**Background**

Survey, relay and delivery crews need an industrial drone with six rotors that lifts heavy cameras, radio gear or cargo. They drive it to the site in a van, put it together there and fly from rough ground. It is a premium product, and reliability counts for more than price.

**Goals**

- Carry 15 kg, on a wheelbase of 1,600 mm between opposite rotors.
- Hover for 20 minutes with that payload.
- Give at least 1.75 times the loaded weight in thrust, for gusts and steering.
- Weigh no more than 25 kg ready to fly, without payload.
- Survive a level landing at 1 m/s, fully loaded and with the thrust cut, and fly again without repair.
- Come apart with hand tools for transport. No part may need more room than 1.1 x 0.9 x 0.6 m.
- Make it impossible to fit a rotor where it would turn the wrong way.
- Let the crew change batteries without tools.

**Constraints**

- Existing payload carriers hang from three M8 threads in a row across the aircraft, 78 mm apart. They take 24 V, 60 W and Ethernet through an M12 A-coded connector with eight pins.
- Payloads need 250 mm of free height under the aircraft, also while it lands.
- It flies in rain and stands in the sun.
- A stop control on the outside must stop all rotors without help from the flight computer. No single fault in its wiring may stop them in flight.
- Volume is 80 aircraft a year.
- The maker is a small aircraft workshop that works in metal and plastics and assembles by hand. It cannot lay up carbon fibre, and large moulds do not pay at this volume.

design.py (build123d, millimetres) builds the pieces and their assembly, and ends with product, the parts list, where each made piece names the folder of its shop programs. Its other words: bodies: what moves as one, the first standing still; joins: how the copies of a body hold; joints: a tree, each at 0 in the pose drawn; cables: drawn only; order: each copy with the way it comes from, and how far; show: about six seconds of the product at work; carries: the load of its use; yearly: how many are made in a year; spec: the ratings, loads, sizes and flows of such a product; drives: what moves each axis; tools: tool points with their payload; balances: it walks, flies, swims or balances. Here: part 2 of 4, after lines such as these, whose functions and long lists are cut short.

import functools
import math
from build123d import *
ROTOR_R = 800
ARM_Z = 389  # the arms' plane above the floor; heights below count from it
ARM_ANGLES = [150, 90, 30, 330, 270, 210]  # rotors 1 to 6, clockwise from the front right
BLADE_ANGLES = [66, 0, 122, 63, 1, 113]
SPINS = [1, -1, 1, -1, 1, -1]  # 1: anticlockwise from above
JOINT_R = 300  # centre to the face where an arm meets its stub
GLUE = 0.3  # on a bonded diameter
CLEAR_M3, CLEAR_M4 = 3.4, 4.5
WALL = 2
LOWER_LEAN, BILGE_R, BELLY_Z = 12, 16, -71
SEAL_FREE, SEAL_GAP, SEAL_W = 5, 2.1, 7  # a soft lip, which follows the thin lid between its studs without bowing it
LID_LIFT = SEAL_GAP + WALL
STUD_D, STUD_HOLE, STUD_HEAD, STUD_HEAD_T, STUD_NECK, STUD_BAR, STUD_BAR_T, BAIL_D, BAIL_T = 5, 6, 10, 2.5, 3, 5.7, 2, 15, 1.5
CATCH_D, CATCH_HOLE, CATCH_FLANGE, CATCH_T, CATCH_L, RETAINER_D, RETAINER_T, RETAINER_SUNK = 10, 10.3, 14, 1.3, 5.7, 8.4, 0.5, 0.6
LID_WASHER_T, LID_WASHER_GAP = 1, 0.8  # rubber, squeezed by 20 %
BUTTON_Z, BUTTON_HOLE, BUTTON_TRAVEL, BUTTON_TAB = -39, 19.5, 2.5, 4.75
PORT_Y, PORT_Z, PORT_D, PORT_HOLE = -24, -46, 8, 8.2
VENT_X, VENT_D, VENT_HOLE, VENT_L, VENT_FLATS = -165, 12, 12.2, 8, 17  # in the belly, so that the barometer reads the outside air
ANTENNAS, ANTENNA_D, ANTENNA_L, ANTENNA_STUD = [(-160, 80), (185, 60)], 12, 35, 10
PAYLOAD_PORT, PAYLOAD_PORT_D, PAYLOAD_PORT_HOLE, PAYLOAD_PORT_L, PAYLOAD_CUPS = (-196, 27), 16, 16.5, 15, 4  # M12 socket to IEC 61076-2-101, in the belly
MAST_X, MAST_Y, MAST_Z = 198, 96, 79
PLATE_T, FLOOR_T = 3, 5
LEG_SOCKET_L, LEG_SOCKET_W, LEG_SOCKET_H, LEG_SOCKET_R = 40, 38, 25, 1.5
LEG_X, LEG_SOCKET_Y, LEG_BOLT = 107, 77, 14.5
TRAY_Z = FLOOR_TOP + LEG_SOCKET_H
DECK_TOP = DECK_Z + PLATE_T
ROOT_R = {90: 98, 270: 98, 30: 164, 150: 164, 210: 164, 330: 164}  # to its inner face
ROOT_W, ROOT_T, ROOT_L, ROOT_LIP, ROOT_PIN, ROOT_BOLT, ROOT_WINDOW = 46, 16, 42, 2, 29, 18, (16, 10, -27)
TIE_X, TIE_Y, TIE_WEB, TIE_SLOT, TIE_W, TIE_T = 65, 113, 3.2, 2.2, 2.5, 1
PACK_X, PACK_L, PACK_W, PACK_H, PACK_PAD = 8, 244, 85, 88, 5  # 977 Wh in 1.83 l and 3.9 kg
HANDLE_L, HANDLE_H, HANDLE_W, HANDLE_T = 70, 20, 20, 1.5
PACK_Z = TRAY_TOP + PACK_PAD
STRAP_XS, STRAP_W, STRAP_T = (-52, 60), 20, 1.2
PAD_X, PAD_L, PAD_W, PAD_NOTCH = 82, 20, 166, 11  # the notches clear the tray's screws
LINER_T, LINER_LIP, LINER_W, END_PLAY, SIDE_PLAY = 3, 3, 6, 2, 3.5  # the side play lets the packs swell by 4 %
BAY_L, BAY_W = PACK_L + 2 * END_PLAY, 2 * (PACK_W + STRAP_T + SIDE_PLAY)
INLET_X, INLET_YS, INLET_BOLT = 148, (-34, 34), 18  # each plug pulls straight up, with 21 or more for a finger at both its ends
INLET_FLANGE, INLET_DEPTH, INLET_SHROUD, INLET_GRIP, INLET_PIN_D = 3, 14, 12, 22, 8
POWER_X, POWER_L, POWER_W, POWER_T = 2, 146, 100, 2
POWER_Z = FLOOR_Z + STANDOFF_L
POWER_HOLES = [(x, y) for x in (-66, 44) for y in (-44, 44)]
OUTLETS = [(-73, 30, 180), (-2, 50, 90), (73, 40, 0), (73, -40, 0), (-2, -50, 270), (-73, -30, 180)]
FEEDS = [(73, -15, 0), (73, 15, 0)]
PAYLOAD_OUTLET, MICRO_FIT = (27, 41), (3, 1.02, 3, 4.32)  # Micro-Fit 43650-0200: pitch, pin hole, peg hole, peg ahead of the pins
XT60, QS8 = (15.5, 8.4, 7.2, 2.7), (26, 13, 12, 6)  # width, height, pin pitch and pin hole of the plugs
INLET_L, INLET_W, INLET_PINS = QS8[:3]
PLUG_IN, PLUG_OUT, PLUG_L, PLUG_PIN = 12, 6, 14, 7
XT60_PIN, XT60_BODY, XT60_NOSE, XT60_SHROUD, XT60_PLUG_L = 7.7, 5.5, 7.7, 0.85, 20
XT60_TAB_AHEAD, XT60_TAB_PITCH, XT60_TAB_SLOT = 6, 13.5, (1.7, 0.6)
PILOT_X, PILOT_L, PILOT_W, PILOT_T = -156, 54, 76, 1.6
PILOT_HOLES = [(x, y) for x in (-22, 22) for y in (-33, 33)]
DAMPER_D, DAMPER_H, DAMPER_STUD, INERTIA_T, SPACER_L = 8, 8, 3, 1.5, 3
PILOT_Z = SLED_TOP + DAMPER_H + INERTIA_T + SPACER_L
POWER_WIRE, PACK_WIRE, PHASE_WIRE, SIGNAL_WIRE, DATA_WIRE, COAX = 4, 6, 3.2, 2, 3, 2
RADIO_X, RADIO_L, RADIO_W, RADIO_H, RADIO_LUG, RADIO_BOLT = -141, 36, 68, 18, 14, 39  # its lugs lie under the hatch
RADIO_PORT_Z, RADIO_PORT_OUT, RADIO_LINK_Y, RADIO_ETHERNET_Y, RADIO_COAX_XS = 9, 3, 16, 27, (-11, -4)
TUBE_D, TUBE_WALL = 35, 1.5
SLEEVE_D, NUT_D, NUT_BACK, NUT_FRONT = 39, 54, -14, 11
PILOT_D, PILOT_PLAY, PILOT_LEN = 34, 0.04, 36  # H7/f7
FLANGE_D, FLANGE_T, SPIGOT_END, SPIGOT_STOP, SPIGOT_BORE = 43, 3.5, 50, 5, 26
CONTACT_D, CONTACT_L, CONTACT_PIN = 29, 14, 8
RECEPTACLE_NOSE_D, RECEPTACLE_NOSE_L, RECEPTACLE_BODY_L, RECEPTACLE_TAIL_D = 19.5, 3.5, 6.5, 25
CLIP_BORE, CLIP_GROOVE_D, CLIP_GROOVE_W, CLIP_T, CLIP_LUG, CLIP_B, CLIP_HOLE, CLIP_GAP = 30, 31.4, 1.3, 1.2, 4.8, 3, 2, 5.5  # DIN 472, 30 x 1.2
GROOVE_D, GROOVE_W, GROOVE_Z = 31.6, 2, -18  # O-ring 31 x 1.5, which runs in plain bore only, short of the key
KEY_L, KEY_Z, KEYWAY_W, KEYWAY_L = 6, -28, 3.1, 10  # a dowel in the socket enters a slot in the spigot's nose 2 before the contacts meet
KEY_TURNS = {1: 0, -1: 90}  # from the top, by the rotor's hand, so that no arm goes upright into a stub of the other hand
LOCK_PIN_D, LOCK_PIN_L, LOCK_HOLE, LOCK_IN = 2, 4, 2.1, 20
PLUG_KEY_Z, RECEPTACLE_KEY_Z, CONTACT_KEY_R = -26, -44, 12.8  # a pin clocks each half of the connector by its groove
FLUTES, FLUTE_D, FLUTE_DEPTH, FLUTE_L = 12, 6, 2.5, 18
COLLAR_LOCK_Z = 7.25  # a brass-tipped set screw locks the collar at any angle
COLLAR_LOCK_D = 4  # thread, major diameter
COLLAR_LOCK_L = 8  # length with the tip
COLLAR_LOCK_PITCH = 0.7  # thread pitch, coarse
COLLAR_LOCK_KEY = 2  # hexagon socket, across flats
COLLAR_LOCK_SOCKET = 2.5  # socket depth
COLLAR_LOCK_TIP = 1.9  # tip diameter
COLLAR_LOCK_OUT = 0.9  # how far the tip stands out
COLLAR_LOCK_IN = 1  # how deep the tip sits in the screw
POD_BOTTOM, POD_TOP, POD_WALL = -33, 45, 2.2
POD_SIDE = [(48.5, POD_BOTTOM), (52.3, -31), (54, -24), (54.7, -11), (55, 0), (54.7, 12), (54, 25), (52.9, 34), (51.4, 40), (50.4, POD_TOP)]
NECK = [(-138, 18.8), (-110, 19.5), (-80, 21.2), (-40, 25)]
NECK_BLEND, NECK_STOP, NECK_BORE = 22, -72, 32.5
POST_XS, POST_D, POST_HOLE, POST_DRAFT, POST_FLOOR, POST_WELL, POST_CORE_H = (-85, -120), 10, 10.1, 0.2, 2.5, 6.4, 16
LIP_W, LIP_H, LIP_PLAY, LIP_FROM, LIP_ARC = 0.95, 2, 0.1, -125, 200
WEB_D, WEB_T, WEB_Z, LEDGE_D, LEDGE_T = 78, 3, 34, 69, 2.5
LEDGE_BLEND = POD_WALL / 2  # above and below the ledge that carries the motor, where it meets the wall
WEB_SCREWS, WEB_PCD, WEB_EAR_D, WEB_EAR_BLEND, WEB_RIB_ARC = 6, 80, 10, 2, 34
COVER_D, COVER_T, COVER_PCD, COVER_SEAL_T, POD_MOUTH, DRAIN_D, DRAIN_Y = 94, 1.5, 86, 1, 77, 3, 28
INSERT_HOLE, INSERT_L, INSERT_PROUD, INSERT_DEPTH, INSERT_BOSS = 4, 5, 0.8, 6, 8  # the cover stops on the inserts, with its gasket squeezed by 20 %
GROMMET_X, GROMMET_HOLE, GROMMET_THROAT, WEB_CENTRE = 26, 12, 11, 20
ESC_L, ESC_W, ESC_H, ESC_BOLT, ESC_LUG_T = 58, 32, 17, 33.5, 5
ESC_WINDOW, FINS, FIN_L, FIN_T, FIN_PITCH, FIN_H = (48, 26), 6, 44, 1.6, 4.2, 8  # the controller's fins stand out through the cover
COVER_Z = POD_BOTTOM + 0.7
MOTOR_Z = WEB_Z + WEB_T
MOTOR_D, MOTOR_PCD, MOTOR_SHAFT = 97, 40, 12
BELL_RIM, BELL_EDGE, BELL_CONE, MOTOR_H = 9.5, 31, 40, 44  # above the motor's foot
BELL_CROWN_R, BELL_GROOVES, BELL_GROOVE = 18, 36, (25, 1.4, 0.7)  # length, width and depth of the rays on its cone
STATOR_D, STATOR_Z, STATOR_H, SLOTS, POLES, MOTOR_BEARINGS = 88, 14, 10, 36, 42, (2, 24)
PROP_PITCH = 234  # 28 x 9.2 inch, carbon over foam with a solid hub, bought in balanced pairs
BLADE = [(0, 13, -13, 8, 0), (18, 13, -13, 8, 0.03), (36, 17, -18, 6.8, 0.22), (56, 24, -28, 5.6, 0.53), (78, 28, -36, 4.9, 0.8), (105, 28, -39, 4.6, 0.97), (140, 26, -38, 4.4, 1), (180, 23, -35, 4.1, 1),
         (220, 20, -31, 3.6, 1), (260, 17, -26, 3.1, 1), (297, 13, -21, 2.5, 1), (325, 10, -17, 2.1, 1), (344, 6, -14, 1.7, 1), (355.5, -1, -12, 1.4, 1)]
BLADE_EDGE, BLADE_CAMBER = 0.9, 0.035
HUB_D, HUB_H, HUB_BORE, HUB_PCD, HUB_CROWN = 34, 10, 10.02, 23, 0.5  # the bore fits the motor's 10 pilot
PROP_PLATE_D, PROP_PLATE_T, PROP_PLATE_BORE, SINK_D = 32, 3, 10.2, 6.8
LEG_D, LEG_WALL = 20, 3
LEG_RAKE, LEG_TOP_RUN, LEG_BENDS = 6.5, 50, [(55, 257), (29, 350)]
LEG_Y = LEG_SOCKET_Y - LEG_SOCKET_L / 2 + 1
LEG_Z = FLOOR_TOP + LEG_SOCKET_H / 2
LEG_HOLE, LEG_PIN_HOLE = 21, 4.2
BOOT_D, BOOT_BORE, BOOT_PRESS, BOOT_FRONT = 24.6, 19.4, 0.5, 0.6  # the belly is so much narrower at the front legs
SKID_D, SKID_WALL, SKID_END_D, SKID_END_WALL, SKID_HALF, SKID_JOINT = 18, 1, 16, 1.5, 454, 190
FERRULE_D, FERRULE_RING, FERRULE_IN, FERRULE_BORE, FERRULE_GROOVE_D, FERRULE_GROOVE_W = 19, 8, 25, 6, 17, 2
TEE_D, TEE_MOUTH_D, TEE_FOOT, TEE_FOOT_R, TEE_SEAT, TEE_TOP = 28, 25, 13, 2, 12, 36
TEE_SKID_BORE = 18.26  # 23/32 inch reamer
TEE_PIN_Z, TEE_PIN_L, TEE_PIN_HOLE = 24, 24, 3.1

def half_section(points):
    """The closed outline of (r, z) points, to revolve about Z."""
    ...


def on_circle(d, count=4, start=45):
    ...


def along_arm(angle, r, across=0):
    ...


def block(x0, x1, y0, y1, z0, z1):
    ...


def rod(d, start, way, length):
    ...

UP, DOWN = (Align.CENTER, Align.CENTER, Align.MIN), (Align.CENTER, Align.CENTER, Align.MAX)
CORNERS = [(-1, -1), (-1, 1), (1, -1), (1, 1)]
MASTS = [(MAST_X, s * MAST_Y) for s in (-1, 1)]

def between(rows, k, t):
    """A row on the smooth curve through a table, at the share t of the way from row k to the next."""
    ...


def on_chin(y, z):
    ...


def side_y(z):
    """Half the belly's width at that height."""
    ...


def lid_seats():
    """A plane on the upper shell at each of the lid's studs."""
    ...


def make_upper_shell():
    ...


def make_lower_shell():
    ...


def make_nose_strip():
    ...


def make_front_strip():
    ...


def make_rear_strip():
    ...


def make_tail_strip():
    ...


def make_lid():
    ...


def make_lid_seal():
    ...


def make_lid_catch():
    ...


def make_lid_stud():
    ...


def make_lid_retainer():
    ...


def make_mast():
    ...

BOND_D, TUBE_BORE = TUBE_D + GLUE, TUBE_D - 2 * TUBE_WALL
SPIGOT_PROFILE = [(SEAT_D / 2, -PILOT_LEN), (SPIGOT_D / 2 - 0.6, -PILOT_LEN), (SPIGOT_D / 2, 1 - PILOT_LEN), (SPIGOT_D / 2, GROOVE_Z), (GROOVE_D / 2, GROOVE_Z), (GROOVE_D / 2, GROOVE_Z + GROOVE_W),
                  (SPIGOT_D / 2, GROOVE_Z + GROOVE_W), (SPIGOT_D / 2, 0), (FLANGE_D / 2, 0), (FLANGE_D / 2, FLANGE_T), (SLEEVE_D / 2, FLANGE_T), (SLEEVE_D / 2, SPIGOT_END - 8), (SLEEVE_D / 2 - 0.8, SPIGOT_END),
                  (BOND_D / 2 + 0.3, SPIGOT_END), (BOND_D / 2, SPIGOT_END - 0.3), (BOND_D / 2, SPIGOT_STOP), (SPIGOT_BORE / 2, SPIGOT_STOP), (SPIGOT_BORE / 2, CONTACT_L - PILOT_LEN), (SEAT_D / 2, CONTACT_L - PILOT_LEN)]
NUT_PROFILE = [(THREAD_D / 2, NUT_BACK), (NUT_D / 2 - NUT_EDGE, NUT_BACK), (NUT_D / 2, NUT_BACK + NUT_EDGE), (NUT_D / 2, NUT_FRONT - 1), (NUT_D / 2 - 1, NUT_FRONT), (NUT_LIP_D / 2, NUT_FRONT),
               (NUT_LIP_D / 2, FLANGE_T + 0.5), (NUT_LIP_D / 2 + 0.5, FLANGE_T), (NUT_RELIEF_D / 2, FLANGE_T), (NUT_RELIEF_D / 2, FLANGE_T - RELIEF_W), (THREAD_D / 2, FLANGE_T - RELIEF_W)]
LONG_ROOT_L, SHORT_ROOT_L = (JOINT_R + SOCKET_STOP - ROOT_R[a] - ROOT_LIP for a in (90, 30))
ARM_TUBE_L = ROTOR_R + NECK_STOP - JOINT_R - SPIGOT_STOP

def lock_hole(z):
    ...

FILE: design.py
def arm_spigot(hand):
    with BuildPart(mode=Mode.PRIVATE) as spigot:
        revolve(half_section(SPIGOT_PROFILE), Axis.Z)
        with BuildSketch(Plane.XY.offset(-PILOT_LEN)), Locations(Rot(0, 0, KEY_TURNS[hand])):
            Rectangle(KEYWAY_W, PILOT_D, align=(Align.CENTER, Align.MIN))
        extrude(amount=KEYWAY_L, mode=Mode.SUBTRACT)
        add([lock_hole(SPIGOT_STOP + LOCK_IN), lock_hole(PLUG_KEY_Z)], mode=Mode.SUBTRACT)
    return spigot.part


def make_arm_spigot():
    return arm_spigot(1)


def make_arm_spigot_cw():
    return arm_spigot(-1)


FLUTE_SPOTS = on_circle(NUT_D + FLUTE_D - 2 * FLUTE_DEPTH, FLUTES, 180 / FLUTES)


def make_collar_nut():
    with BuildPart() as nut:
        revolve(half_section(NUT_PROFILE), Axis.Z)
        with Locations(*[(x, y, NUT_FRONT) for x, y in FLUTE_SPOTS]):
            Cylinder(FLUTE_D / 2, FLUTE_L, align=DOWN, mode=Mode.SUBTRACT)
        add(rod(COLLAR_LOCK_D, (0, -NUT_D / 2 - 1, COLLAR_LOCK_Z), (0, 1, 0), 12), mode=Mode.SUBTRACT)  # M4
    return nut.part


def tube(d, wall, length, *locks):
    with BuildPart(mode=Mode.PRIVATE) as piece:
        with BuildSketch():
            Circle(d / 2)
            Circle(d / 2 - wall, mode=Mode.SUBTRACT)
        extrude(amount=length)
        for lock in locks:
            add(lock_hole(lock), mode=Mode.SUBTRACT)
    return piece.part


POST_STATIONS = [ARM_TUBE_L + x - NECK_STOP for x in POST_XS]


def make_arm_tube():
    with BuildPart() as arm:
        add(tube(TUBE_D, TUBE_WALL, ARM_TUBE_L, LOCK_IN))
        add([rod(POST_HOLE, (0, -TUBE_D, z), (0, 1, 0), 2 * TUBE_D) for z in POST_STATIONS], mode=Mode.SUBTRACT)
    return arm.part


def make_long_root_tube():
    return tube(TUBE_D, TUBE_WALL, LONG_ROOT_L, ROOT_PIN - ROOT_LIP, LONG_ROOT_L - LOCK_IN)


def make_short_root_tube():
    return tube(TUBE_D, TUBE_WALL, SHORT_ROOT_L, ROOT_PIN - ROOT_LIP, SHORT_ROOT_L - LOCK_IN)


CONTACTS = [(-4, 0, 5), (4, 0, 5), (-2, 7.5, 1.5), (2, 7.5, 1.5)]  # x, y, diameter: two for power, two for the signal


def contact_groove(z0, z1):
    return block(-LOCK_HOLE / 2, LOCK_HOLE / 2, -CONTACT_D, -CONTACT_KEY_R, z0, z1)


def make_arm_plug():
    with BuildPart() as plug:
        Cylinder(CONTACT_D / 2, CONTACT_L, align=UP)
        for x, y, d in CONTACTS:
            with Locations((x, y)):
                Cylinder(d / 2, CONTACT_PIN, align=DOWN)
        chamfer(plug.edges().group_by(Axis.Z)[0], 0.4)
        add(contact_groove(4, CONTACT_L), mode=Mode.SUBTRACT)
    return plug.part


def make_arm_receptacle():
    with BuildPart() as receptacle:
        Cylinder(RECEPTACLE_NOSE_D / 2, RECEPTACLE_NOSE_L, align=DOWN)
        with Locations((0, 0, -RECEPTACLE_NOSE_L)):
            Cylinder(CONTACT_D / 2, RECEPTACLE_BODY_L, align=DOWN)
            Cylinder(RECEPTACLE_TAIL_D / 2, CONTACT_L - RECEPTACLE_NOSE_L, align=DOWN)
        for x, y, d in CONTACTS:
            with Locations((x, y)):
                CounterSinkHole(d / 2, d / 2 + 0.5, CONTACT_PIN + 1, 90)
        add(contact_groove(-CONTACT_L, -RECEPTACLE_NOSE_L - 1.5), mode=Mode.SUBTRACT)
    return receptacle.part


def make_receptacle_circlip():
    outer = CLIP_GROOVE_D / 2
    reach, across = outer - CLIP_LUG + CLIP_HOLE, CLIP_GAP / 2 + CLIP_HOLE  # a plier hole from the middle of the ring, and of the gap
    turn = math.asin(across / reach)
    with BuildPart() as ring:
        with BuildSketch() as flat:
            Circle(outer + CLIP_B)
            with Locations((0, -0.2 * CLIP_B)):
                Circle(outer - 0.8 * CLIP_B, mode=Mode.SUBTRACT)  # off centre: the ring thins towards its lugs
            with Locations(Rot(0, 0, math.degrees(turn)) * Pos(-CLIP_GAP / 4, -outer)):
                Rectangle(2 * CLIP_HOLE + CLIP_GAP / 2, 2 * CLIP_LUG)
            mirror(about=Plane.YZ)
            Circle(outer, mode=Mode.INTERSECT)
            Rectangle(CLIP_GAP, 2 * outer, align=(Align.CENTER, Align.MAX), mode=Mode.SUBTRACT)
            fillet(flat.vertices(), 0.2 * CLIP_B)
            with Locations(*[(s * across, -reach * math.cos(turn)) for s in (-1, 1)]):
                Circle(CLIP_HOLE / 2, mode=Mode.SUBTRACT)
        extrude(amount=CLIP_T)
    return ring.part


def make_collar_lock_screw():
    up = (Align.CENTER, Align.CENTER, Align.MIN)
    with BuildPart() as screw:
        with Locations((0, 0, COLLAR_LOCK_OUT)):
            Cylinder(COLLAR_LOCK_D / 2, COLLAR_LOCK_L - COLLAR_LOCK_OUT, align=up)
        chamfer(screw.edges().filter_by(GeomType.CIRCLE), 0.6 * COLLAR_LOCK_PITCH)
        with Locations((0, 0, COLLAR_LOCK_OUT)):
            Cylinder(COLLAR_LOCK_TIP / 2, COLLAR_LOCK_IN, align=up, mode=Mode.SUBTRACT)
        with BuildSketch(Plane.XY.offset(COLLAR_LOCK_L)):
            RegularPolygon(COLLAR_LOCK_KEY / 2, 6, major_radius=False)
        extrude(amount=-COLLAR_LOCK_SOCKET, mode=Mode.SUBTRACT)
    return screw.part


def make_collar_lock_tip():
    with BuildPart() as tip:
        Cylinder(COLLAR_LOCK_TIP / 2, COLLAR_LOCK_OUT + COLLAR_LOCK_IN, align=(Align.CENTER, Align.CENTER, Align.MIN))
        chamfer(tip.edges().sort_by(Axis.Z)[0], 0.08 * COLLAR_LOCK_TIP)
    return tip.part


def make_pilot_seal():
    with BuildPart() as ring:  # centred in its groove, with its section still round, not squeezed
        with BuildSketch(Plane.XZ), Locations(((GROOVE_D + PILOT_D) / 4, 0)):
            Circle(0.75)
        revolve(axis=Axis.Z)
    return ring.part


# ================================================================ pod; the rotor's axis is its Z, the arm comes from -x
COVER_BOLTS = on_circle(COVER_PCD)
WEB_BOLTS = on_circle(WEB_PCD, WEB_SCREWS, 0)  # clear of the moulding's weld line
POD_SEAT_Z = COVER_Z + COVER_T + INSERT_PROUD
ESC_BOLTS = [(-ESC_BOLT, 0), (ESC_BOLT, 0)]


def inward(points, inset):
    """The points of a spline, moved to its left."""
    curve = Edge.make_spline([Vector(*p) for p in points])
    return [(a - (way := curve.tangent_at(Vector(a, b))).Y * inset, b + way.X * inset) for a, b in points]


def pod_form(inset):
    """Barrel and neck, blended, so far inside the skin."""
    side, neck = inward(POD_SIDE, inset), inward(NECK, -inset)
    with BuildPart(mode=Mode.PRIVATE) as form:
        with BuildSketch(Plane.XZ):
            with BuildLine():
                Spline(*side)
                Polyline(side[-1], (0, side[-1][1]), (0, side[0][1]), side[0])
            make_face()
        revolve(axis=Axis.Z)
        with BuildSketch(Plane.XZ):
            with BuildLine():
                Spline(*neck)
                Polyline(neck[-1], (neck[-1][0], 0), (neck[0][0], 0), neck[0])
            make_face()
        revolve(axis=Axis.X)
        barrel = max(form.faces(), key=lambda f: f.area)
        fillet(barrel.inner_wires()[0].edges(), NECK_BLEND + inset)
    return form.part


@functools.cache
def pod_outside():
    """What the cavities form: the skin, the motor's well with the bosses of the web's inserts, the cover's rebate, the inserts' holes and the neck screws' wells."""
    well, ledge, rebate, mouth = POD_SIDE[-1][0] - POD_WALL, MOTOR_Z + LEDGE_T, COVER_D / 2 + 0.3, POD_SEAT_Z + LEDGE_T
    with BuildPart(mode=Mode.PRIVATE) as outside:
        add(pod_form(0))
        section = half_section([(0, MOTOR_Z), (LEDGE_D / 2, MOTOR_Z), (LEDGE_D / 2 + 0.1, ledge), (well - 0.2, ledge), (well, POD_TOP), (0, POD_TOP)])
        revolve(section.fillet_2d(LEDGE_BLEND, [section.vertices().sort_by(Axis.X)[-2]]), Axis.Z, mode=Mode.SUBTRACT)
        with Locations(*[(x, y, ledge) for x, y in WEB_BOLTS]):
            Cone(INSERT_BOSS / 2 + 0.2, INSERT_BOSS / 2, INSERT_DEPTH - 1, align=UP)
        revolve(half_section([(0, POD_BOTTOM), (rebate + 0.1, POD_BOTTOM), (rebate, POD_SEAT_Z), (POD_MOUTH / 2 + 0.1, POD_SEAT_Z), (POD_MOUTH / 2, mouth), (0, mouth)]), Axis.Z, mode=Mode.SUBTRACT)
        with Locations(*[(x, y, POD_SEAT_Z) for x, y in COVER_BOLTS]):
            Cylinder(INSERT_HOLE / 2, INSERT_DEPTH, align=UP, mode=Mode.SUBTRACT)
        with Locations(*[(x, 0, -POST_FLOOR) for x in POST_XS]):
            Cone(POST_WELL / 2 + POST_DRAFT, POST_WELL / 2, BOND_D / 2 + 4, align=DOWN, mode=Mode.SUBTRACT)
            Cylinder(CLEAR_M3 / 2, POST_FLOOR, align=UP, mode=Mode.SUBTRACT)
    return outside.part


@functools.cache
def pod_inside():
    """What the cores form: the controller's room, the web's locating ribs and insert holes, the cover's bosses and the tube's seat with its posts."""
    floor, rib = POD_SEAT_Z + LEDGE_T, WEB_D / 2 + 0.2
    with BuildPart(mode=Mode.PRIVATE) as room:
        add(pod_form(POD_WALL))
        add(block(NECK_STOP + 2, 70, -70, 70, floor, MOTOR_Z), mode=Mode.INTERSECT)
        fillet(room.faces().sort_by(Axis.Z)[-1].edges(), LEDGE_BLEND)
        section = half_section([(rib, MOTOR_Z), (rib + 0.2, MOTOR_Z - 2), (rib + 1.4, MOTOR_Z - 2), (rib + 1.6, MOTOR_Z)])
        with PolarLocations(0, WEB_SCREWS, start_angle=180 / WEB_SCREWS - WEB_RIB_ARC / 2):
            add(Solid.revolve(section, WEB_RIB_ARC, Axis.Z), mode=Mode.SUBTRACT)
        with Locations(*[(x, y, MOTOR_Z) for x, y in WEB_BOLTS]):
            Cylinder(INSERT_HOLE / 2, INSERT_DEPTH, align=UP)
        with Locations(*[(x, y, floor) for x, y in COVER_BOLTS]):
            Cone(INSERT_BOSS / 2, INSERT_BOSS / 2 - 0.2, INSERT_DEPTH - 1, align=UP, mode=Mode.SUBTRACT)
        with BuildSketch(Plane.XZ):
            Polygon((NECK[0][0] - 40, 0), (NECK_STOP + 3, 0), (NECK_STOP + 3, NECK_BORE / 2), (NECK_STOP, NECK_BORE / 2), (NECK_STOP, BOND_D / 2), (NECK[0][0] - 40, BOND_D / 2), align=None)
        revolve(axis=Axis.X)
        with Locations(*[(x, 0) for x in POST_XS]):
            Cone(POST_D / 2 - POST_DRAFT, POST_D / 2, BOND_D / 2 + 1, align=UP, mode=Mode.SUBTRACT)
            Cone(POST_D / 2, POST_D / 2 - POST_DRAFT, BOND_D / 2 + 1, align=DOWN, mode=Mode.SUBTRACT)
            Cylinder(INSERT_HOLE / 2, INSERT_DEPTH, align=UP)
        with Locations(*[(x, 0, INSERT_DEPTH) for x in POST_XS]):
            Cone(INSERT_HOLE / 2, INSERT_HOLE / 2 - POST_DRAFT, POST_CORE_H - INSERT_DEPTH, align=UP)
    return room.part


def pod_lip(play):
    """The arc on the lower half that locates the upper one; with play, its rebate."""
    r = max(r for r, _ in POD_SIDE) - POD_WALL + LIP_PLAY
    section = half_section([(r - 4 * play, 0), (r + LIP_W + play, 0), (r + LIP_W + play - 0.05, LIP_H + 2 * play), (r - 4 * play, LIP_H + 2 * play)])
    return Rot(0, 0, LIP_FROM - 5 * play) * Solid.revolve(section, LIP_ARC + 10 * play, Axis.Z)


def make_pod_top():
    with BuildPart() as pod:
        add(pod_outside())
        add([pod_inside(), block(-200, 200, -200, 200, -60, 0), pod_lip(LIP_PLAY)], mode=Mode.SUBTRACT)
    return pod.part


def make_pod_bottom():
    with BuildPart() as pod:
        add(pod_outside())
        add([pod_inside(), block(-200, 200, -200, 200, 0, 60)], mode=Mode.SUBTRACT)
        add(pod_lip(0))
    return pod.part


def web_outline():
    with BuildSketch(mode=Mode.PRIVATE) as plan:
        Circle(WEB_D / 2)
        with Locations(*WEB_BOLTS):
            Circle(WEB_EAR_D / 2)
        fillet([v for v in plan.vertices() if abs(math.hypot(v.X, v.Y) - WEB_D / 2) < 0.01], WEB_EAR_BLEND)
        with Locations(*WEB_BOLTS):
            Circle(CLEAR_M3 / 2, mode=Mode.SUBTRACT)
        Circle(WEB_CENTRE / 2, mode=Mode.SUBTRACT)
        with Locations(*on_circle(MOTOR_PCD)):
            Circle(CLEAR_M4 / 2, mode=Mode.SUBTRACT)
        with Locations((GROMMET_X, 0)):
            Circle(GROMMET_HOLE / 2, mode=Mode.SUBTRACT)
        with Locations((GROMMET_X / 2, 0)):
            Rectangle(GROMMET_X, GROMMET_THROAT, mode=Mode.SUBTRACT)  # the grommet slides in from the middle
    return plan.face()


def make_motor_web():
    with BuildPart() as web:
        extrude(web_outline(), WEB_T, dir=(0, 0, 1))
    return web.part


def cover_outline():
    with BuildSketch(mode=Mode.PRIVATE) as plan:
        Circle(COVER_D / 2)
        with Locations(*COVER_BOLTS, *ESC_BOLTS):
            Circle(CLEAR_M3 / 2, mode=Mode.SUBTRACT)
        with Locations((0, DRAIN_Y)):
            Circle(DRAIN_D / 2, mode=Mode.SUBTRACT)
        RectangleRounded(*ESC_WINDOW, 2, mode=Mode.SUBTRACT)
    return plan.face()


def make_pod_cover():
    with BuildPart() as cover:
        extrude(cover_outline(), COVER_T, dir=(0, 0, 1))
    return cover.part


def cover_seal_outline():
    with BuildSketch(mode=Mode.PRIVATE) as plan:
        Circle(COVER_D / 2)
        Circle(POD_MOUTH / 2, mode=Mode.SUBTRACT)
        with Locations(*COVER_BOLTS):
            Circle(INSERT_HOLE / 2 + 0.4, mode=Mode.SUBTRACT)
    return plan.face()


def make_pod_gasket():
    with BuildPart() as gasket:
        extrude(cover_seal_outline(), COVER_SEAL_T, dir=(0, 0, 1))
    return gasket.part


def make_speed_controller():
    with BuildPart() as unit:
        Box(ESC_L, ESC_W, ESC_H, align=UP)
        fillet(unit.edges().filter_by(Axis.Z), 3)
        with BuildSketch():
            SlotOverall(2 * ESC_BOLT + 8, 8)
        extrude(amount=ESC_LUG_T)
        with Locations(*ESC_BOLTS):
            Hole(1.5)
        with GridLocations(0, FIN_PITCH, 1, FINS):
            Box(FIN_L, FIN_T, FIN_H, align=DOWN)
    return unit.part


def make_grommet():
    with BuildPart() as grommet:
        r = GROMMET_HOLE / 2
        with Locations((0, 0, 1), (0, 0, -WEB_T - 1)):
            Cylinder(r + 2, 2)
        fillet(grommet.edges().filter_by(GeomType.CIRCLE), 0.8)
        Cylinder(r, WEB_T, align=DOWN)
        Hole(r - 2)
    return grommet.part


# ================================================================ motor, as bought
def make_motor_base():
    with BuildPart() as base:
        with BuildSketch():
            Circle(15)
            SlotOverall(MOTOR_PCD + 11, 11, rotation=45)
            SlotOverall(MOTOR_PCD + 11, 11, rotation=-45)
        extrude(amount=8)
        Cylinder(15, MOTOR_BEARINGS[1] + 6, align=UP)
        with Locations((0, 0, STATOR_Z)):
            Cylinder(17, 2, align=DOWN)
        revolve(half_section([(0, 0), (12, 0), (12, MOTOR_BEARINGS[0] + 6), (10.5, MOTOR_BEARINGS[0] + 6), (10.5, MOTOR_BEARINGS[1]), (12, MOTOR_BEARINGS[1]), (12, 40), (0, 40)]), Axis.Z, mode=Mode.SUBTRACT)
        with Locations(*on_circle(MOTOR_PCD)):
            Cylinder(2, 8, align=UP, mode=Mode.SUBTRACT)
    return base.part


def make_motor_stator():
    with BuildPart() as stator:
        with BuildSketch(Plane.XY.offset(STATOR_Z)):
            Circle(33)
            Circle(15, mode=Mode.SUBTRACT)
            with PolarLocations(24, 6, start_angle=30):
                Circle(5.5, mode=Mode.SUBTRACT)
            with PolarLocations(STATOR_D / 2 - 1, SLOTS):
                Rectangle(1.8, 6.2)  # pole shoes
        extrude(amount=STATOR_H)
        with Locations((0, 0, STATOR_Z + STATOR_H / 2)), PolarLocations(37.4, SLOTS):
            Box(10, 5, STATOR_H + 5)  # coils
    return stator.part


def make_motor_bell():
    r, (length, width, depth) = MOTOR_D / 2, BELL_GROOVE
    slope = math.degrees(math.atan2(BELL_CONE - BELL_EDGE, r - 1 - BELL_CROWN_R))
    with BuildPart() as bell:
        revolve(half_section([(0, -1), (MOTOR_SHAFT / 2 + 1.5, -1), (MOTOR_SHAFT / 2 + 1.5, MOTOR_BEARINGS[0]), (MOTOR_SHAFT / 2, MOTOR_BEARINGS[0]), (MOTOR_SHAFT / 2, MOTOR_BEARINGS[1] + 6), (7.5, MOTOR_BEARINGS[1] + 6), (7.5, 34),
                              (16, 34), (17, BELL_CONE - 2), (r - 1.5, BELL_EDGE - 1.5), (r - 1.5, BELL_RIM), (r, BELL_RIM), (r, BELL_EDGE - 1), (r - 1, BELL_EDGE), (BELL_CROWN_R, BELL_CONE), (16, BELL_CONE + 1), (16, MOTOR_H),
                              (5, MOTOR_H), (5, MOTOR_H + HUB_H + 1.5), (4.5, MOTOR_H + HUB_H + 2), (0, MOTOR_H + HUB_H + 2)]), Axis.Z)
        with Locations(*[(x, y, MOTOR_H) for x, y in on_circle(HUB_PCD)]):
            Cylinder(1.5, 9, align=DOWN, mode=Mode.SUBTRACT)
        with Locations((0, 0, (BELL_EDGE + BELL_CONE) / 2)), PolarLocations((r - 1 + BELL_CROWN_R) / 2, BELL_GROOVES):
            Box(length, width, 2 * depth, rotation=(0, slope, 0), mode=Mode.SUBTRACT)
    return bell.part


def make_motor_magnets():
    with BuildPart() as magnets:
        with BuildSketch(Plane.XY.offset(STATOR_Z - 1)):
            Circle(MOTOR_D / 2 - 1.5)
            Circle(MOTOR_D / 2 - 2, mode=Mode.SUBTRACT)
            with PolarLocations(STATOR_D / 2 + 1.65, POLES):
                Rectangle(2.3, 5.4)
        extrude(amount=STATOR_H + 2)
    return magnets.part


def make_motor_bearing_outer():
    with BuildPart() as ring:
        revolve(half_section([(8, 0.3), (10.5, 0.3), (10.5, 0), (12, 0), (12, 6), (10.5, 6), (10.5, 5.7), (8, 5.7)]), Axis.Z)
    return ring.part


def make_motor_bearing_inner():
    with BuildPart() as ring:
        revolve(half_section([(6, 0), (7.9, 0), (7.9, 6), (6, 6)]), Axis.Z)
    return ring.part


# ================================================================ propeller, as bought; the blades lie along X
def blade_line(row, hand, count=8):
    """From the +Y to the -Y edge of one section, whichever leads: a point of the camber line and half the thickness there."""
    r, front, back, thick, share = row
    angle = share * math.atan2(PROP_PITCH, 2 * math.pi * abs(r))
    side, points = hand * math.copysign(1, r), []
    for k in range(count + 1):
        s = k / count - 0.08 * math.sin(2 * math.pi * k / count)
        c = front + (back - front) * s
        full = BLADE_EDGE + (thick - BLADE_EDGE) * abs(math.sin(math.pi * s ** (1 - 0.3 * share))) ** 0.9
        lift = 4 * BLADE_CAMBER * share * (front - back) * s * (1 - s)
        points.append((Vector(r, side * c * math.cos(angle), HUB_H / 2 + c * math.sin(angle) + lift), full / 2))
    return points if side > 0 else points[::-1]


BLADE_HALF = [between(BLADE, k, t) for k in range(1, len(BLADE) - 1) for t in (0, 0.5)] + [BLADE[-1]]
BLADE_ROWS = [(-r, *rest) for r, *rest in BLADE_HALF[::-1]] + [(r, *BLADE[0][1:]) for r in (-9, 0, 9)] + BLADE_HALF


def blade_section(row, hand):
    line = blade_line(row, hand)
    upper, lower = ([p + Vector(0, 0, way * half) for p, half in line] for way in (1, -1))
    steps = list(range(len(line)))
    return Face(Wire([Edge.make_spline(upper, parameters=steps), Edge.make_line(upper[-1], lower[-1]), Edge.make_spline(lower[::-1], parameters=steps), Edge.make_line(lower[0], upper[0])]))


def propeller(hand):
    with BuildPart(mode=Mode.PRIVATE) as prop:
        loft([blade_section(row, hand) for row in BLADE_ROWS])
        with BuildSketch(Plane.YZ):
            with BuildLine():
                rim = ThreePointArc((HUB_D / 2 - HUB_CROWN, 0), (HUB_D / 2, HUB_H / 2), (HUB_D / 2 - HUB_CROWN, HUB_H))
                Polyline(rim @ 1, (0, HUB_H), (0, 0), rim @ 0)
            make_face()
        revolve(axis=Axis.Z)
        Hole(HUB_BORE / 2)
        with Locations(*on_circle(HUB_PCD)):
            Hole(CLEAR_M3 / 2)
    return prop.part


def make_propeller_ccw():
    return propeller(1)


def make_propeller_cw():
    return propeller(-1)


def make_propeller_plate():
    with BuildPart() as plate:
        Cylinder(PROP_PLATE_D / 2, PROP_PLATE_T, align=UP)
        chamfer(plate.edges().sort_by(Axis.Z)[-1], 0.5)
        Hole(PROP_PLATE_BORE / 2)
        with Locations(*[(x, y, PROP_PLATE_T) for x, y in on_circle(HUB_PCD)]):
            CounterSinkHole(CLEAR_M3 / 2, SINK_D / 2, counter_sink_angle=90)
    return plate.part


# ================================================================ landing gear; a leg starts along +Y and bends toward -Z
def leg_points():
    """(y, z) where the first straight and each bend end."""
    points, angle = [(LEG_TOP_RUN, 0)], 0
    for turn, r in LEG_BENDS:
        a, b, (y, z) = math.radians(angle), math.radians(angle + turn), points[-1]
        points.append((y + r * (math.sin(b) - math.sin(a)), z - r * (math.cos(a) - math.cos(b))))
        angle += turn
    return points


LEG_END = math.radians(sum(turn for turn, _ in LEG_BENDS))
FOOT_TILT = math.acos(math.cos(math.radians(LEG_RAKE)) * math.sin(LEG_END))  # of the leg's foot, from the upright
SKID_Z = (TEE_FOOT - TEE_FOOT_R) * math.cos(FOOT_TILT) + (TEE_D / 2 - TEE_FOOT_R) * math.sin(FOOT_TILT) + TEE_FOOT_R  # the tees stand on the ground
LEG_DROP = (ARM_Z + LEG_Z - SKID_Z) / math.cos(math.radians(LEG_RAKE))
LEG_REACH = (LEG_DROP + leg_points()[-1][1]) / math.sin(LEG_END)  # from the last bend to the skid's axis
LEG_FOOT_RUN = LEG_REACH - TEE_SEAT
SKID_Y = LEG_Y + leg_points()[-1][0] + LEG_REACH * math.cos(LEG_END)
FOOT_X = LEG_X + LEG_DROP * math.sin(math.radians(LEG_RAKE))
TEE_LEAN = math.degrees(math.asin(math.sin(math.radians(LEG_RAKE)) * math.sin(LEG_END)))
LEG_PIN_AT = LEG_SOCKET_Y - LEG_Y
TEE_PIN_TURN = math.degrees(math.atan(math.tan(math.radians(LEG_RAKE)) * math.cos(LEG_END)))  # out of the plane of the bends, to lie square to the skid


def leg(hand):
    with BuildPart(mode=Mode.PRIVATE) as piece:
        with BuildLine(Plane.YZ) as path:
            Line((0, 0), (LEG_TOP_RUN, 0))
            start = 0
            for (turn, r), point in zip(LEG_BENDS, leg_points()):
                JernArc(point, (math.cos(start), -math.sin(start)), r, -turn)
                start += math.radians(turn)
            PolarLine(leg_points()[-1], LEG_FOOT_RUN, -math.degrees(LEG_END))
        with BuildSketch(Plane.XZ):
            Circle(LEG_D / 2)
            Circle(LEG_D / 2 - LEG_WALL, mode=Mode.SUBTRACT)
        sweep(path=path.wire())
        with Locations(Location((0, LEG_PIN_AT, 0), (0, hand * LEG_RAKE, 0))):
            Cylinder(LEG_PIN_HOLE / 2, 2 * LEG_D, mode=Mode.SUBTRACT)
        with Locations(Pos(0, *leg_points()[-1]) * Rot(-math.degrees(LEG_END), 0, 0) * Location((0, LEG_REACH - TEE_PIN_Z, 0), (0, hand * TEE_PIN_TURN, 0))):
            Cylinder(TEE_PIN_HOLE / 2, 2 * LEG_D, mode=Mode.SUBTRACT)
    return piece.part


def make_leg_a():
    return leg(1)


def make_leg_b():
    return leg(-1)

def make_leg_boot():
    """Seals a leg's hole from inside: 28 long as sold, and drawn as socket and belly squeeze it"""
    start, inset = LEG_SOCKET_Y + LEG_SOCKET_L / 2, WALL - BOOT_PRESS
    wall = lambda z: (side_y(z) - inset / math.cos(math.radians(LOWER_LEAN)), z)
    with BuildPart() as boot:
        with BuildSketch(Plane.YZ) as room:
            Polygon((start, 0), (start, BELLY_Z + inset), wall(BELLY_Z + inset), wall(0), align=None)
            fillet(room.vertices().group_by(Axis.Y)[0].sort_by(Axis.X)[-1], BILGE_R - inset)
        extrude(amount=BOOT_D, both=True)
        add(rod(BOOT_D, (0, start - 1, LEG_Z), (0, 1, 0), 40), mode=Mode.INTERSECT)
        add(rod(BOOT_BORE, (0, start - 1, LEG_Z), (0, 1, 0), 40), mode=Mode.SUBTRACT)
    return boot.part


TEE_BORE, TEE_WAY = LEG_D + GLUE, LEG_D - 2 * LEG_WALL
TEE_PROFILE = [(0, -TEE_FOOT), (TEE_D / 2, -TEE_FOOT), (TEE_D / 2, TEE_SEAT), (TEE_MOUTH_D / 2, TEE_TOP), (TEE_BORE / 2 + 0.5, TEE_TOP), (TEE_BORE / 2, TEE_TOP - 0.5), (TEE_BORE / 2, TEE_SEAT),
               (TEE_WAY / 2, TEE_SEAT), (TEE_WAY / 2, 0), (0, 0)]


def make_tee():
    with BuildPart() as tee:  # the leg's axis is its Z
        revolve(half_section(TEE_PROFILE), Axis.Z)
        fillet(tee.faces().sort_by(Axis.Z)[0].edges(), TEE_FOOT_R)
        Cylinder(TEE_SKID_BORE / 2, 2 * TEE_D, rotation=(0, 90 + TEE_LEAN, 0), mode=Mode.SUBTRACT)
        with Locations((0, 0, TEE_PIN_Z)):
            Cylinder(TEE_PIN_HOLE / 2, 2 * TEE_D, rotation=(90, 0, 0), mode=Mode.SUBTRACT)
    return tee.part


SKID_MIDDLE_L = 2 * SKID_JOINT - FERRULE_RING
SKID_END_L = SKID_HALF - SKID_JOINT - FERRULE_RING / 2


def make_skid_middle():
    return tube(SKID_D, SKID_WALL, SKID_MIDDLE_L)


def make_skid_end():
    return tube(SKID_END_D, SKID_END_WALL, SKID_END_L)


FERRULE_BIG, FERRULE_SMALL = SKID_D - 2 * SKID_WALL - GLUE, SKID_END_D - 2 * SKID_END_WALL - GLUE
FERRULE_END = FERRULE_RING / 2 + FERRULE_IN
FERRULE_PROFILE = [(FERRULE_BORE / 2, -FERRULE_END), (FERRULE_BIG / 2 - 0.5, -FERRULE_END), (FERRULE_BIG / 2, 0.5 - FERRULE_END), (FERRULE_BIG / 2, -FERRULE_RING / 2), (FERRULE_D / 2, -FERRULE_RING / 2),
                   (FERRULE_D / 2, FERRULE_RING / 2 - 1), (FERRULE_D / 2 - 1, FERRULE_RING / 2), (FERRULE_SMALL / 2, FERRULE_RING / 2), (FERRULE_SMALL / 2, FERRULE_END - 0.5), (FERRULE_SMALL / 2 - 0.5, FERRULE_END), (FERRULE_BORE / 2, FERRULE_END)]


def make_skid_ferrule():
    with BuildPart() as ferrule:
        revolve(half_section(FERRULE_PROFILE), Axis.Z)
        with BuildSketch():
            Circle(FERRULE_D)
            Circle(FERRULE_GROOVE_D / 2, mode=Mode.SUBTRACT)
        extrude(amount=FERRULE_GROOVE_W / 2, both=True, mode=Mode.SUBTRACT)
    return ferrule.part


def make_skid_plug():
    with BuildPart() as plug:  # its ribs grip walls from 1 to 2; drawn as the tube bends them
        Cylinder(SKID_END_D / 2, 3, align=UP)
        fillet(plug.faces().sort_by(Axis.Z)[-1].edges(), 1.2)
        Cylinder(SKID_END_D / 2 - SKID_END_WALL - 1.2, 11, align=DOWN)
        with Locations(*[(0, 0, -2.4 * k) for k in (1, 2, 3, 4)]):
            Cylinder(SKID_END_D / 2 - SKID_END_WALL, 0.9, align=UP)
        Cylinder(SKID_END_D / 2 - SKID_END_WALL - 2.4, 11, align=DOWN, mode=Mode.SUBTRACT)
    return plug.part


# ================================================================ batteries, boards and electrics
def make_battery():
    with BuildPart() as pack:
        Box(PACK_L, PACK_W, PACK_H, align=UP)
        fillet(pack.edges(), 2.5)
        with BuildSketch(Plane.XZ), Locations((0, PACK_H)):  # lifting loop
            RectangleRounded(HANDLE_L + 2 * HANDLE_T, 2 * (HANDLE_H + HANDLE_T), 10 + HANDLE_T)
            RectangleRounded(HANDLE_L, 2 * HANDLE_H, 10, mode=Mode.SUBTRACT)
        extrude(amount=HANDLE_W / 2, both=True)
    return pack.part


def pad_outline():
    with BuildSketch(mode=Mode.PRIVATE) as plan:
        RectangleRounded(PAD_L, PAD_W, 3)
        with Locations(*[(LEG_X - LEG_BOLT - PAD_X, s * (LEG_SOCKET_Y - LEG_BOLT)) for s in (-1, 1)]):
            Circle(PAD_NOTCH / 2, mode=Mode.SUBTRACT)
    return plan.face()


def make_battery_pad():
    with BuildPart() as pad:
        extrude(pad_outline(), PACK_PAD, dir=(0, 0, 1))
    return pad.part


def liner_outline():
    with BuildSketch(mode=Mode.PRIVATE) as plan, Locations((PACK_X, 0)):
        RectangleRounded(BAY_L + 2 * LINER_W, BAY_W + 2 * LINER_W, LINER_W)
        RectangleRounded(BAY_L, BAY_W, 2, mode=Mode.SUBTRACT)
    return plan.face()


def make_battery_liner():
    with BuildPart() as liner:  # keeps the packs off the deck's edge
        extrude(liner_outline(), LINER_T, dir=(0, 0, 1))
    return liner.part


def make_battery_strap():
    height = PACK_Z + PACK_H - TRAY_Z
    with BuildPart() as strap:
        with BuildSketch(Plane.YZ), Locations((0, height / 2)):
            RectangleRounded(2 * PACK_W + 2 * STRAP_T, height + 2 * STRAP_T, STRAP_T)
            Rectangle(2 * PACK_W, height, mode=Mode.SUBTRACT)
        extrude(amount=STRAP_W / 2, both=True)
        with Locations((0, 0, height)):
            Box(STRAP_W + 6, 30, 4, align=UP)  # buckle
    return strap.part


def keyed_outline(width, height):
    """The face of an XT or QS plug, whose two cut corners key it."""
    w, h, c = width / 2, height / 2, height / 4
    return Face(Wire.make_polygon([(-w, -h), (w - c, -h), (w, c - h), (w, h - c), (w - c, h), (-w, h)]))


def make_battery_socket():
    with BuildPart() as socket:  # its pins end 2 inside the shroud
        with BuildSketch():
            RectangleRounded(2 * INLET_BOLT + 8, INLET_W + 2, 3)
            with Locations((-INLET_BOLT, 0), (INLET_BOLT, 0)):
                Circle(1.6, mode=Mode.SUBTRACT)
        extrude(amount=INLET_FLANGE)
        with BuildSketch():
            RectangleRounded(INLET_L, INLET_W, 2)
        extrude(amount=-INLET_DEPTH)
        with BuildSketch(Plane.XY.offset(INLET_FLANGE)):
            add(keyed_outline(INLET_L, INLET_W))
            add(keyed_outline(INLET_L - 2, INLET_W - 2), mode=Mode.SUBTRACT)
        extrude(amount=INLET_SHROUD)
        with Locations((-INLET_PINS / 2, 0, INLET_FLANGE), (INLET_PINS / 2, 0, INLET_FLANGE)):
            Cylinder(INLET_PIN_D / 2, INLET_SHROUD - 2, align=UP)
    return socket.part


def make_battery_plug():
    with BuildPart() as plug:  # the pack's live contacts are sunk in its nose
        extrude(keyed_outline(INLET_L, INLET_W), INLET_GRIP, dir=(0, 0, 1))
        extrude(keyed_outline(INLET_L - 2, INLET_W - 2), INLET_SHROUD, dir=(0, 0, -1))
        with Locations((-INLET_PINS / 2, 0, -1), (INLET_PINS / 2, 0, -1)):
            Cylinder(INLET_PIN_D / 2, INLET_SHROUD, align=DOWN, mode=Mode.SUBTRACT)
    return plug.part


def plug_face(x, size, inset=0):
    """The section of a plug that lies on the board and points along X."""
    width, height = size[:2]
    return Pos(x, 0, height / 2) * (Plane.YZ * keyed_outline(width - 2 * inset, height - 2 * inset))


def make_feed_socket():
    with BuildPart() as socket:
        extrude(plug_face(-PLUG_IN, QS8), PLUG_IN + PLUG_OUT, dir=(1, 0, 0))
        extrude(plug_face(PLUG_OUT, QS8, 1), 8, dir=(-1, 0, 0), mode=Mode.SUBTRACT)
        with Locations(*feed_pins(0, 0, 0)):
            Cylinder(QS8[3] / 2 - 0.1, POWER_T + 1, align=DOWN)
    return socket.part


def make_feed_plug():
    with BuildPart() as plug:
        extrude(plug_face(PLUG_OUT, QS8), PLUG_L, dir=(1, 0, 0))
        extrude(plug_face(PLUG_OUT, QS8, 1), 7.5, dir=(-1, 0, 0))
    return plug.part


def make_outlet_socket():
    pin, height = XT60[3] - 0.2, XT60[1] / 2
    with BuildPart() as socket:
        extrude(plug_face(0, XT60), XT60_BODY, dir=(-1, 0, 0))
        extrude(plug_face(0, XT60, XT60_SHROUD), XT60_NOSE, dir=(1, 0, 0))
        with Locations(*[(x, y, height) for x, y in outlet_pins(0, 0, 0)]):
            Box(XT60_PIN, pin + 0.4, pin + 0.4, align=(Align.MIN, Align.CENTER, Align.CENTER))
            Cylinder(pin / 2, height + POWER_T + 1, align=DOWN)
        with Locations(*[(x, y, height) for x, y in outlet_tabs(0, 0, 0)]):
            Box(XT60_TAB_SLOT[0] - 0.5, XT60_TAB_SLOT[1] - 0.2, height + POWER_T + 0.5, align=DOWN)
    return socket.part


def make_outlet_plug():
    with BuildPart() as plug:
        extrude(plug_face(0, XT60), XT60_PLUG_L, dir=(1, 0, 0))
        extrude(plug_face(0, XT60, XT60_SHROUD), XT60_NOSE + 0.3, dir=(1, 0, 0), mode=Mode.SUBTRACT)
    return plug.part


def pair(x, y, facing, behind, pitch):
    """Two spots behind a socket's place on the board's edge: right and left, as it faces."""
    return [(x + (p := along_arm(facing, -behind, s * pitch / 2))[0], y + p[1]) for s in (-1, 1)]


def feed_pins(*place):
    return pair(*place, PLUG_PIN, QS8[2])


def outlet_pins(*place):
    return pair(*place, XT60_PIN, XT60[2])


def outlet_tabs(*place):
    return pair(*place, XT60_PIN - XT60_TAB_AHEAD, XT60_TAB_PITCH)


BOARD_CORNER, BOARD_HOLE = 3, 3.2


def make_power_board():
    with BuildPart() as board:
        with BuildSketch():
            RectangleRounded(POWER_L, POWER_W, BOARD_CORNER)
            with Locations(*POWER_HOLES):
                Circle(BOARD_HOLE / 2, mode=Mode.SUBTRACT)
            for place in FEEDS:
                with Locations(*feed_pins(*place)):
                    Circle(QS8[3] / 2, mode=Mode.SUBTRACT)
            for place in OUTLETS:
                with Locations(*outlet_pins(*place)):
                    Circle(XT60[3] / 2, mode=Mode.SUBTRACT)
                with Locations(*outlet_tabs(*place)):
                    SlotOverall(*XT60_TAB_SLOT, rotation=place[2], mode=Mode.SUBTRACT)
            with Locations(PAYLOAD_OUTLET):
                with GridLocations(MICRO_FIT[0], 0, 2, 1):
                    Circle(MICRO_FIT[1] / 2, mode=Mode.SUBTRACT)
                with Locations((0, MICRO_FIT[3])):
                    Circle(MICRO_FIT[2] / 2, mode=Mode.SUBTRACT)
        extrude(amount=POWER_T)
    return board.part


def make_flight_controller():
    with BuildPart() as board:
        with BuildSketch():
            RectangleRounded(PILOT_L, PILOT_W, BOARD_CORNER)
            with Locations(*PILOT_HOLES):
                Circle(BOARD_HOLE / 2, mode=Mode.SUBTRACT)
        extrude(amount=PILOT_T)
    return board.part


def make_damper():
    with BuildPart() as damper:
        r = DAMPER_D / 2
        revolve(half_section([(0, -DAMPER_STUD), (1.5, -DAMPER_STUD), (1.5, 0), (r, 0), (r, 1), (r - 0.8, DAMPER_H / 2), (r, DAMPER_H - 1), (r, DAMPER_H), (1.5, DAMPER_H), (1.5, DAMPER_H - 5.5), (0, DAMPER_H - 5.5)]), Axis.Z)
    return damper.part


def make_radio():
    with BuildPart() as radio:
        Box(RADIO_L, RADIO_W, RADIO_H, align=UP)
        fillet(radio.edges().filter_by(Axis.Z), 3)
        with BuildSketch(), Locations((RADIO_LUG, 0)):
            SlotOverall(2 * RADIO_BOLT + 8, 8, rotation=90)
            with Locations((0, -RADIO_BOLT), (0, RADIO_BOLT)):
                Circle(1.6, mode=Mode.SUBTRACT)
        extrude(amount=3)
        with Locations((0, 8, RADIO_H)), GridLocations(5, 0, 6, 1):
            Box(2.5, 40, 3, align=DOWN, mode=Mode.SUBTRACT)
        for y, width in ((RADIO_LINK_Y, 12), (RADIO_ETHERNET_Y, 8)):  # keyed sockets
            with Locations((-RADIO_L / 2, y, RADIO_PORT_Z)):
                Box(2 * RADIO_PORT_OUT, width, 5)
        with Locations(*[(x, RADIO_W / 2, RADIO_PORT_Z) for x in RADIO_COAX_XS]):  # MMCX
            Cylinder(2, 2 * RADIO_PORT_OUT, rotation=(90, 0, 0))
    return radio.part


def make_antenna():
    with BuildPart() as antenna:
        Cone(ANTENNA_D / 2, ANTENNA_D / 2 - 1.5, ANTENNA_L, align=UP)
        fillet(antenna.faces().sort_by(Axis.Z)[-1].edges(), 3)
        Cylinder(PORT_D / 2, ANTENNA_STUD, align=DOWN)
    return antenna.part


def make_payload_socket():
    with BuildPart() as socket:
        Cylinder(10, 4, align=UP)
        chamfer(socket.edges().sort_by(Axis.Z)[-1], 0.5)
        Cylinder(PAYLOAD_PORT_D / 2, PAYLOAD_PORT_L, align=DOWN)
        with BuildSketch(Plane.XY.offset(4)):  # the plug's M12 nut screws in round the insert
            Circle(6)
            Circle(4.1, mode=Mode.SUBTRACT)
        extrude(amount=-9, mode=Mode.SUBTRACT)
        with Locations((0, 0, -PAYLOAD_PORT_L)), Locations((0, 0), *on_circle(5.5, 7, 0)):
            Cylinder(0.6, PAYLOAD_CUPS, align=DOWN)
    return socket.part


def make_button_body():
    with BuildPart() as body:
        Cylinder(11, 2, align=UP)
        chamfer(body.edges().sort_by(Axis.Z)[-1], 0.8)
        Cylinder(9.5, 16, align=DOWN)
        Cylinder(8.5, 30, align=DOWN)
        with Locations((0, 0, -30)), Locations((0, 0), *on_circle(2 * BUTTON_TAB, 4, 0)):  # common, its two contacts and the lamp
            Box(0.5, 2.8, 7, align=DOWN)
        with Locations((0, 0, -3.1)):
            Cylinder(7.35, 9, align=UP, mode=Mode.SUBTRACT)
    return body.part


def make_button():
    with BuildPart() as button:
        with Locations((0, 0, -0.5)):
            Cylinder(7.25, 2.8, align=UP)
        fillet(button.edges().sort_by(Axis.Z)[-1], 0.25)
    return button.part


def panel_nut(d, flats, height):
    with BuildPart(mode=Mode.PRIVATE) as nut:
        with BuildSketch(Plane.XY.offset(-WALL)):
            RegularPolygon(flats / 2, 6, major_radius=False)
            Circle(d / 2, mode=Mode.SUBTRACT)
        extrude(amount=-height)
    return nut.part


def make_service_socket():
    with BuildPart() as socket:
        Cylinder(PORT_D / 2 + 1.5, 1.5, align=UP)
        Cylinder(PORT_D / 2, 14, align=DOWN)
        with Locations((0, 0, 1.5)):
            Cylinder(2.8, 7, align=DOWN, mode=Mode.SUBTRACT)
    return socket.part


def make_vent():
    with BuildPart() as vent:  # the membrane lies under its cap, behind six side windows
        with BuildSketch():
            RegularPolygon(VENT_FLATS / 2, 6, major_radius=False)
        extrude(amount=3)
        Cylinder(VENT_FLATS / 2 - 0.5, 7, align=UP)
        fillet(vent.faces().sort_by(Axis.Z)[-1].edges(), 1.5)
        Cylinder(VENT_D / 2, VENT_L, align=DOWN)
        with Locations((0, 0, 5)):
            Cylinder(3.5, VENT_L + 5, align=DOWN, mode=Mode.SUBTRACT)
        with Locations((0, 0, 4.2)), PolarLocations(6, 6):
            Box(7, 2.5, 1.2, mode=Mode.SUBTRACT)
    return vent.part


# ================================================================ standard parts
SUNK_HEAD = 6.72  # ISO 10642, M3
SUNK = (SINK_D - SUNK_HEAD) / 2


def screw(kind, d, length):
    """ISO 7380 "button", ISO 4762 "cap", ISO 10642 "sunk", or a "tapping" pan head."""
    head, high, key = {("button", 3): (5.7, 1.65, 2), ("button", 4): (7.6, 2.2, 2.5), ("cap", 4): (7, 4, 3), ("sunk", 3): (SUNK_HEAD, 0, 2), ("tapping", 2.9): (5.5, 2.4, 1.8)}[kind, d]
    point, taper = (0.1, 0.8) if kind == "tapping" else (0.38, 0.12)
    r, tip = d / 2, [(0, -length), (point * d, -length), (d / 2, taper * d - length)]
    with BuildPart(mode=Mode.PRIVATE) as piece:
        with BuildSketch(Plane.XZ):
            with BuildLine():
                if kind == "sunk":
                    Polyline(*tip, (r, r - head / 2), (head / 2, 0), (0, 0), close=True)
                elif kind == "cap":
                    Polyline(*tip, (r, 0), (head / 2, 0), (head / 2, 0.9 * high), (head / 2 - 0.1 * high, high), (0, high), close=True)
                else:
                    Polyline((0.28 * head, high), (0, high), *tip, (r, 0), (head / 2, 0), (head / 2, 0.15 * high))
                    RadiusArc((head / 2, 0.15 * high), (0.28 * head, high), -0.7 * head)
            make_face()
        revolve(axis=Axis.Z)
        with BuildSketch(Plane.XY.offset(high)):
            RegularPolygon(key / 2, 6, major_radius=False)
        extrude(amount=-0.6 * (high or r), mode=Mode.SUBTRACT)
    return piece.part


def make_cable_tie():
    inner = (TIE_WEB, PLATE_T + DATA_WIRE + 0.2)
    with BuildPart() as tie:
        with BuildSketch(Plane.YZ), Locations((0, inner[1] / 2)):
            RectangleRounded(inner[0] + 2 * TIE_T, inner[1] + 2 * TIE_T, TIE_T)
            Rectangle(*inner, mode=Mode.SUBTRACT)
        extrude(amount=TIE_W / 2, both=True)
        with Locations((0, 0, inner[1])):
            Box(4.5, 4.5, 3.5, align=UP)
    return tie.part


def dowel(d, length):
    with BuildPart(mode=Mode.PRIVATE) as pin:
        Cylinder(d / 2, length, align=UP)
        chamfer(pin.edges().filter_by(GeomType.CIRCLE), 0.1 * d)
    return pin.part


def sleeve(*points):
    with BuildPart(mode=Mode.PRIVATE) as piece:
        revolve(half_section(points), Axis.Z)
    return piece.part


# ================================================================ places
def frame(origin, x_dir, z_dir):
    return Plane(origin, x_dir=x_dir, z_dir=z_dir).location


BODY, FLIP = Pos(0, 0, ARM_Z), Rot(180, 0, 0)
ARMS = [BODY * Rot(0, 0, a) for a in ARM_ANGLES]
RADIAL = lambda r: frame((r, 0, 0), (0, 1, 0), (1, 0, 0))
JOINTS = [arm * RADIAL(JOINT_R) for arm in ARMS]
KEYS = [joint * Rot(0, 0, KEY_TURNS[hand]) for joint, hand in zip(JOINTS, SPINS)]
ROOTS = [arm * RADIAL(ROOT_R[a]) for arm, a in zip(ARMS, ARM_ANGLES)]
PODS = [arm * Pos(ROTOR_R, 0, 0) for arm in ARMS]
MOTORS = [pod * Pos(0, 0, MOTOR_Z) for pod in PODS]
BELLS = [Pos(motor.position) * Rot(0, 0, a) for motor, a in zip(MOTORS, BLADE_ANGLES)]
HUBS = [bell * Pos(0, 0, MOTOR_H) for bell in BELLS]
FROM_BELOW = lambda r, z: frame((0, -r, z), (1, 0, 0), (0, 1, 0))  # in a coupling, pointing at its axis
MAST_PLACES = [BODY * Pos(x, y, MAST_Z) for x, y in MASTS]
POWER = BODY * Pos(POWER_X, 0, POWER_Z)
PILOT = BODY * Pos(PILOT_X, 0, PILOT_Z)
LEGS = [BODY * Pos(sx * LEG_X, sy * LEG_Y, LEG_Z) * Rot(0, -sx * LEG_RAKE, 0) * Rot(0, 0, 90 - 90 * sy) for sx, sy in CORNERS]
LEG_WAYS = [(leg_place * Pos(0, -math.cos(LEG_END), math.sin(LEG_END))).position - leg_place.position for leg_place in LEGS]  # up each leg from its foot
TEES = [frame((sx * FOOT_X, sy * SKID_Y, SKID_Z), Vector(sx, 0, 0) - way * sx * way.X, way) for (sx, sy), way in zip(CORNERS, LEG_WAYS)]
ON_SKID = lambda sx, sy, x: frame((sx * x, sy * SKID_Y, SKID_Z), (0, 1, 0), (sx, 0, 0))
BUTTON, PORT = BODY * on_chin(0, BUTTON_Z).location, BODY * on_chin(PORT_Y, PORT_Z).location
VENT = BODY * Pos(VENT_X, 0, BELLY_Z) * FLIP
PAYLOAD_SOCKET = BODY * Pos(*PAYLOAD_PORT, BELLY_Z) * FLIP
RED_ARMS, BLACK_ARMS, LONG_ROOTS, SHORT_ROOTS = (0, 5), (1, 2, 3, 4), (1, 4), (0, 2, 3, 5)


def at(spots, z, turn=Location(), base=BODY):
    return [base * Pos(x, y, z) * turn for x, y in spots]


def in_pods(spots, z, turn=Location(), bases=PODS):
    return [place for base in bases for place in at(spots, z, turn, base)]


def copies(piece, places):
    return [place * piece for place in places]


if __name__ == "__main__":
    pod_top, pod_bottom = make_pod_top(), make_pod_bottom()
    insert = sleeve((1.5, 0), (2, 0), (2, -INSERT_L), (1.5, -INSERT_L))
    m3x6, m3x8, m4x10, m4x12, lock_pin = screw("button", 3, 6), screw("button", 3, 8), screw("button", 4, 10), screw("button", 4, 12), dowel(LOCK_PIN_D, LOCK_PIN_L)
    seats = [BODY * seat.location for seat in lid_seats()]
    outlets, feeds = ([POWER * Pos(x, y, POWER_T) * Rot(0, 0, a) for x, y, a in places] for places in (OUTLETS, FEEDS))
    inlets = [BODY * Pos(INLET_X, y, DECK_TOP) * Rot(0, 0, 90) for y in INLET_YS]
    locks = [j * FROM_BELOW(SLEEVE_D / 2, COLLAR_LOCK_Z) * FLIP for j in JOINTS]
    assembly = Compound(children=[
        BODY * make_lower_shell(),  # Lower shell-1
        BODY * make_upper_shell(),  # Upper shell-1
        BODY * make_nose_strip(),  # Nose strip-1
        *copies(make_front_strip(), [BODY, BODY * FLIP]),  # Front strip
        *copies(make_rear_strip(), [BODY, BODY * FLIP]),  # Rear strip
        BODY * make_tail_strip(),  # Tail strip-1
        BODY * make_lid(),  # Lid-1
        BODY * make_lid_seal(),  # Lid seal-1
        *copies(make_lid_catch(), [seat * Pos(0, 0, SEAL_GAP) for seat in seats]),  # Lid catch
        *copies(make_lid_retainer(), [seat * Pos(0, 0, SEAL_GAP - RETAINER_SUNK) for seat in seats]),  # Lid retainer
        *copies(sleeve((STUD_D / 2, 0), (STUD_HEAD / 2, 0), (STUD_HEAD / 2, LID_WASHER_T), (STUD_D / 2, LID_WASHER_T)), [seat * Pos(0, 0, LID_LIFT) for seat in seats]),  # Lid washer
        *copies(make_lid_stud(), [seat * Pos(0, 0, LID_LIFT + LID_WASHER_GAP) for seat in seats]),  # Lid stud
        *copies(make_mast(), MAST_PLACES),  # Mast
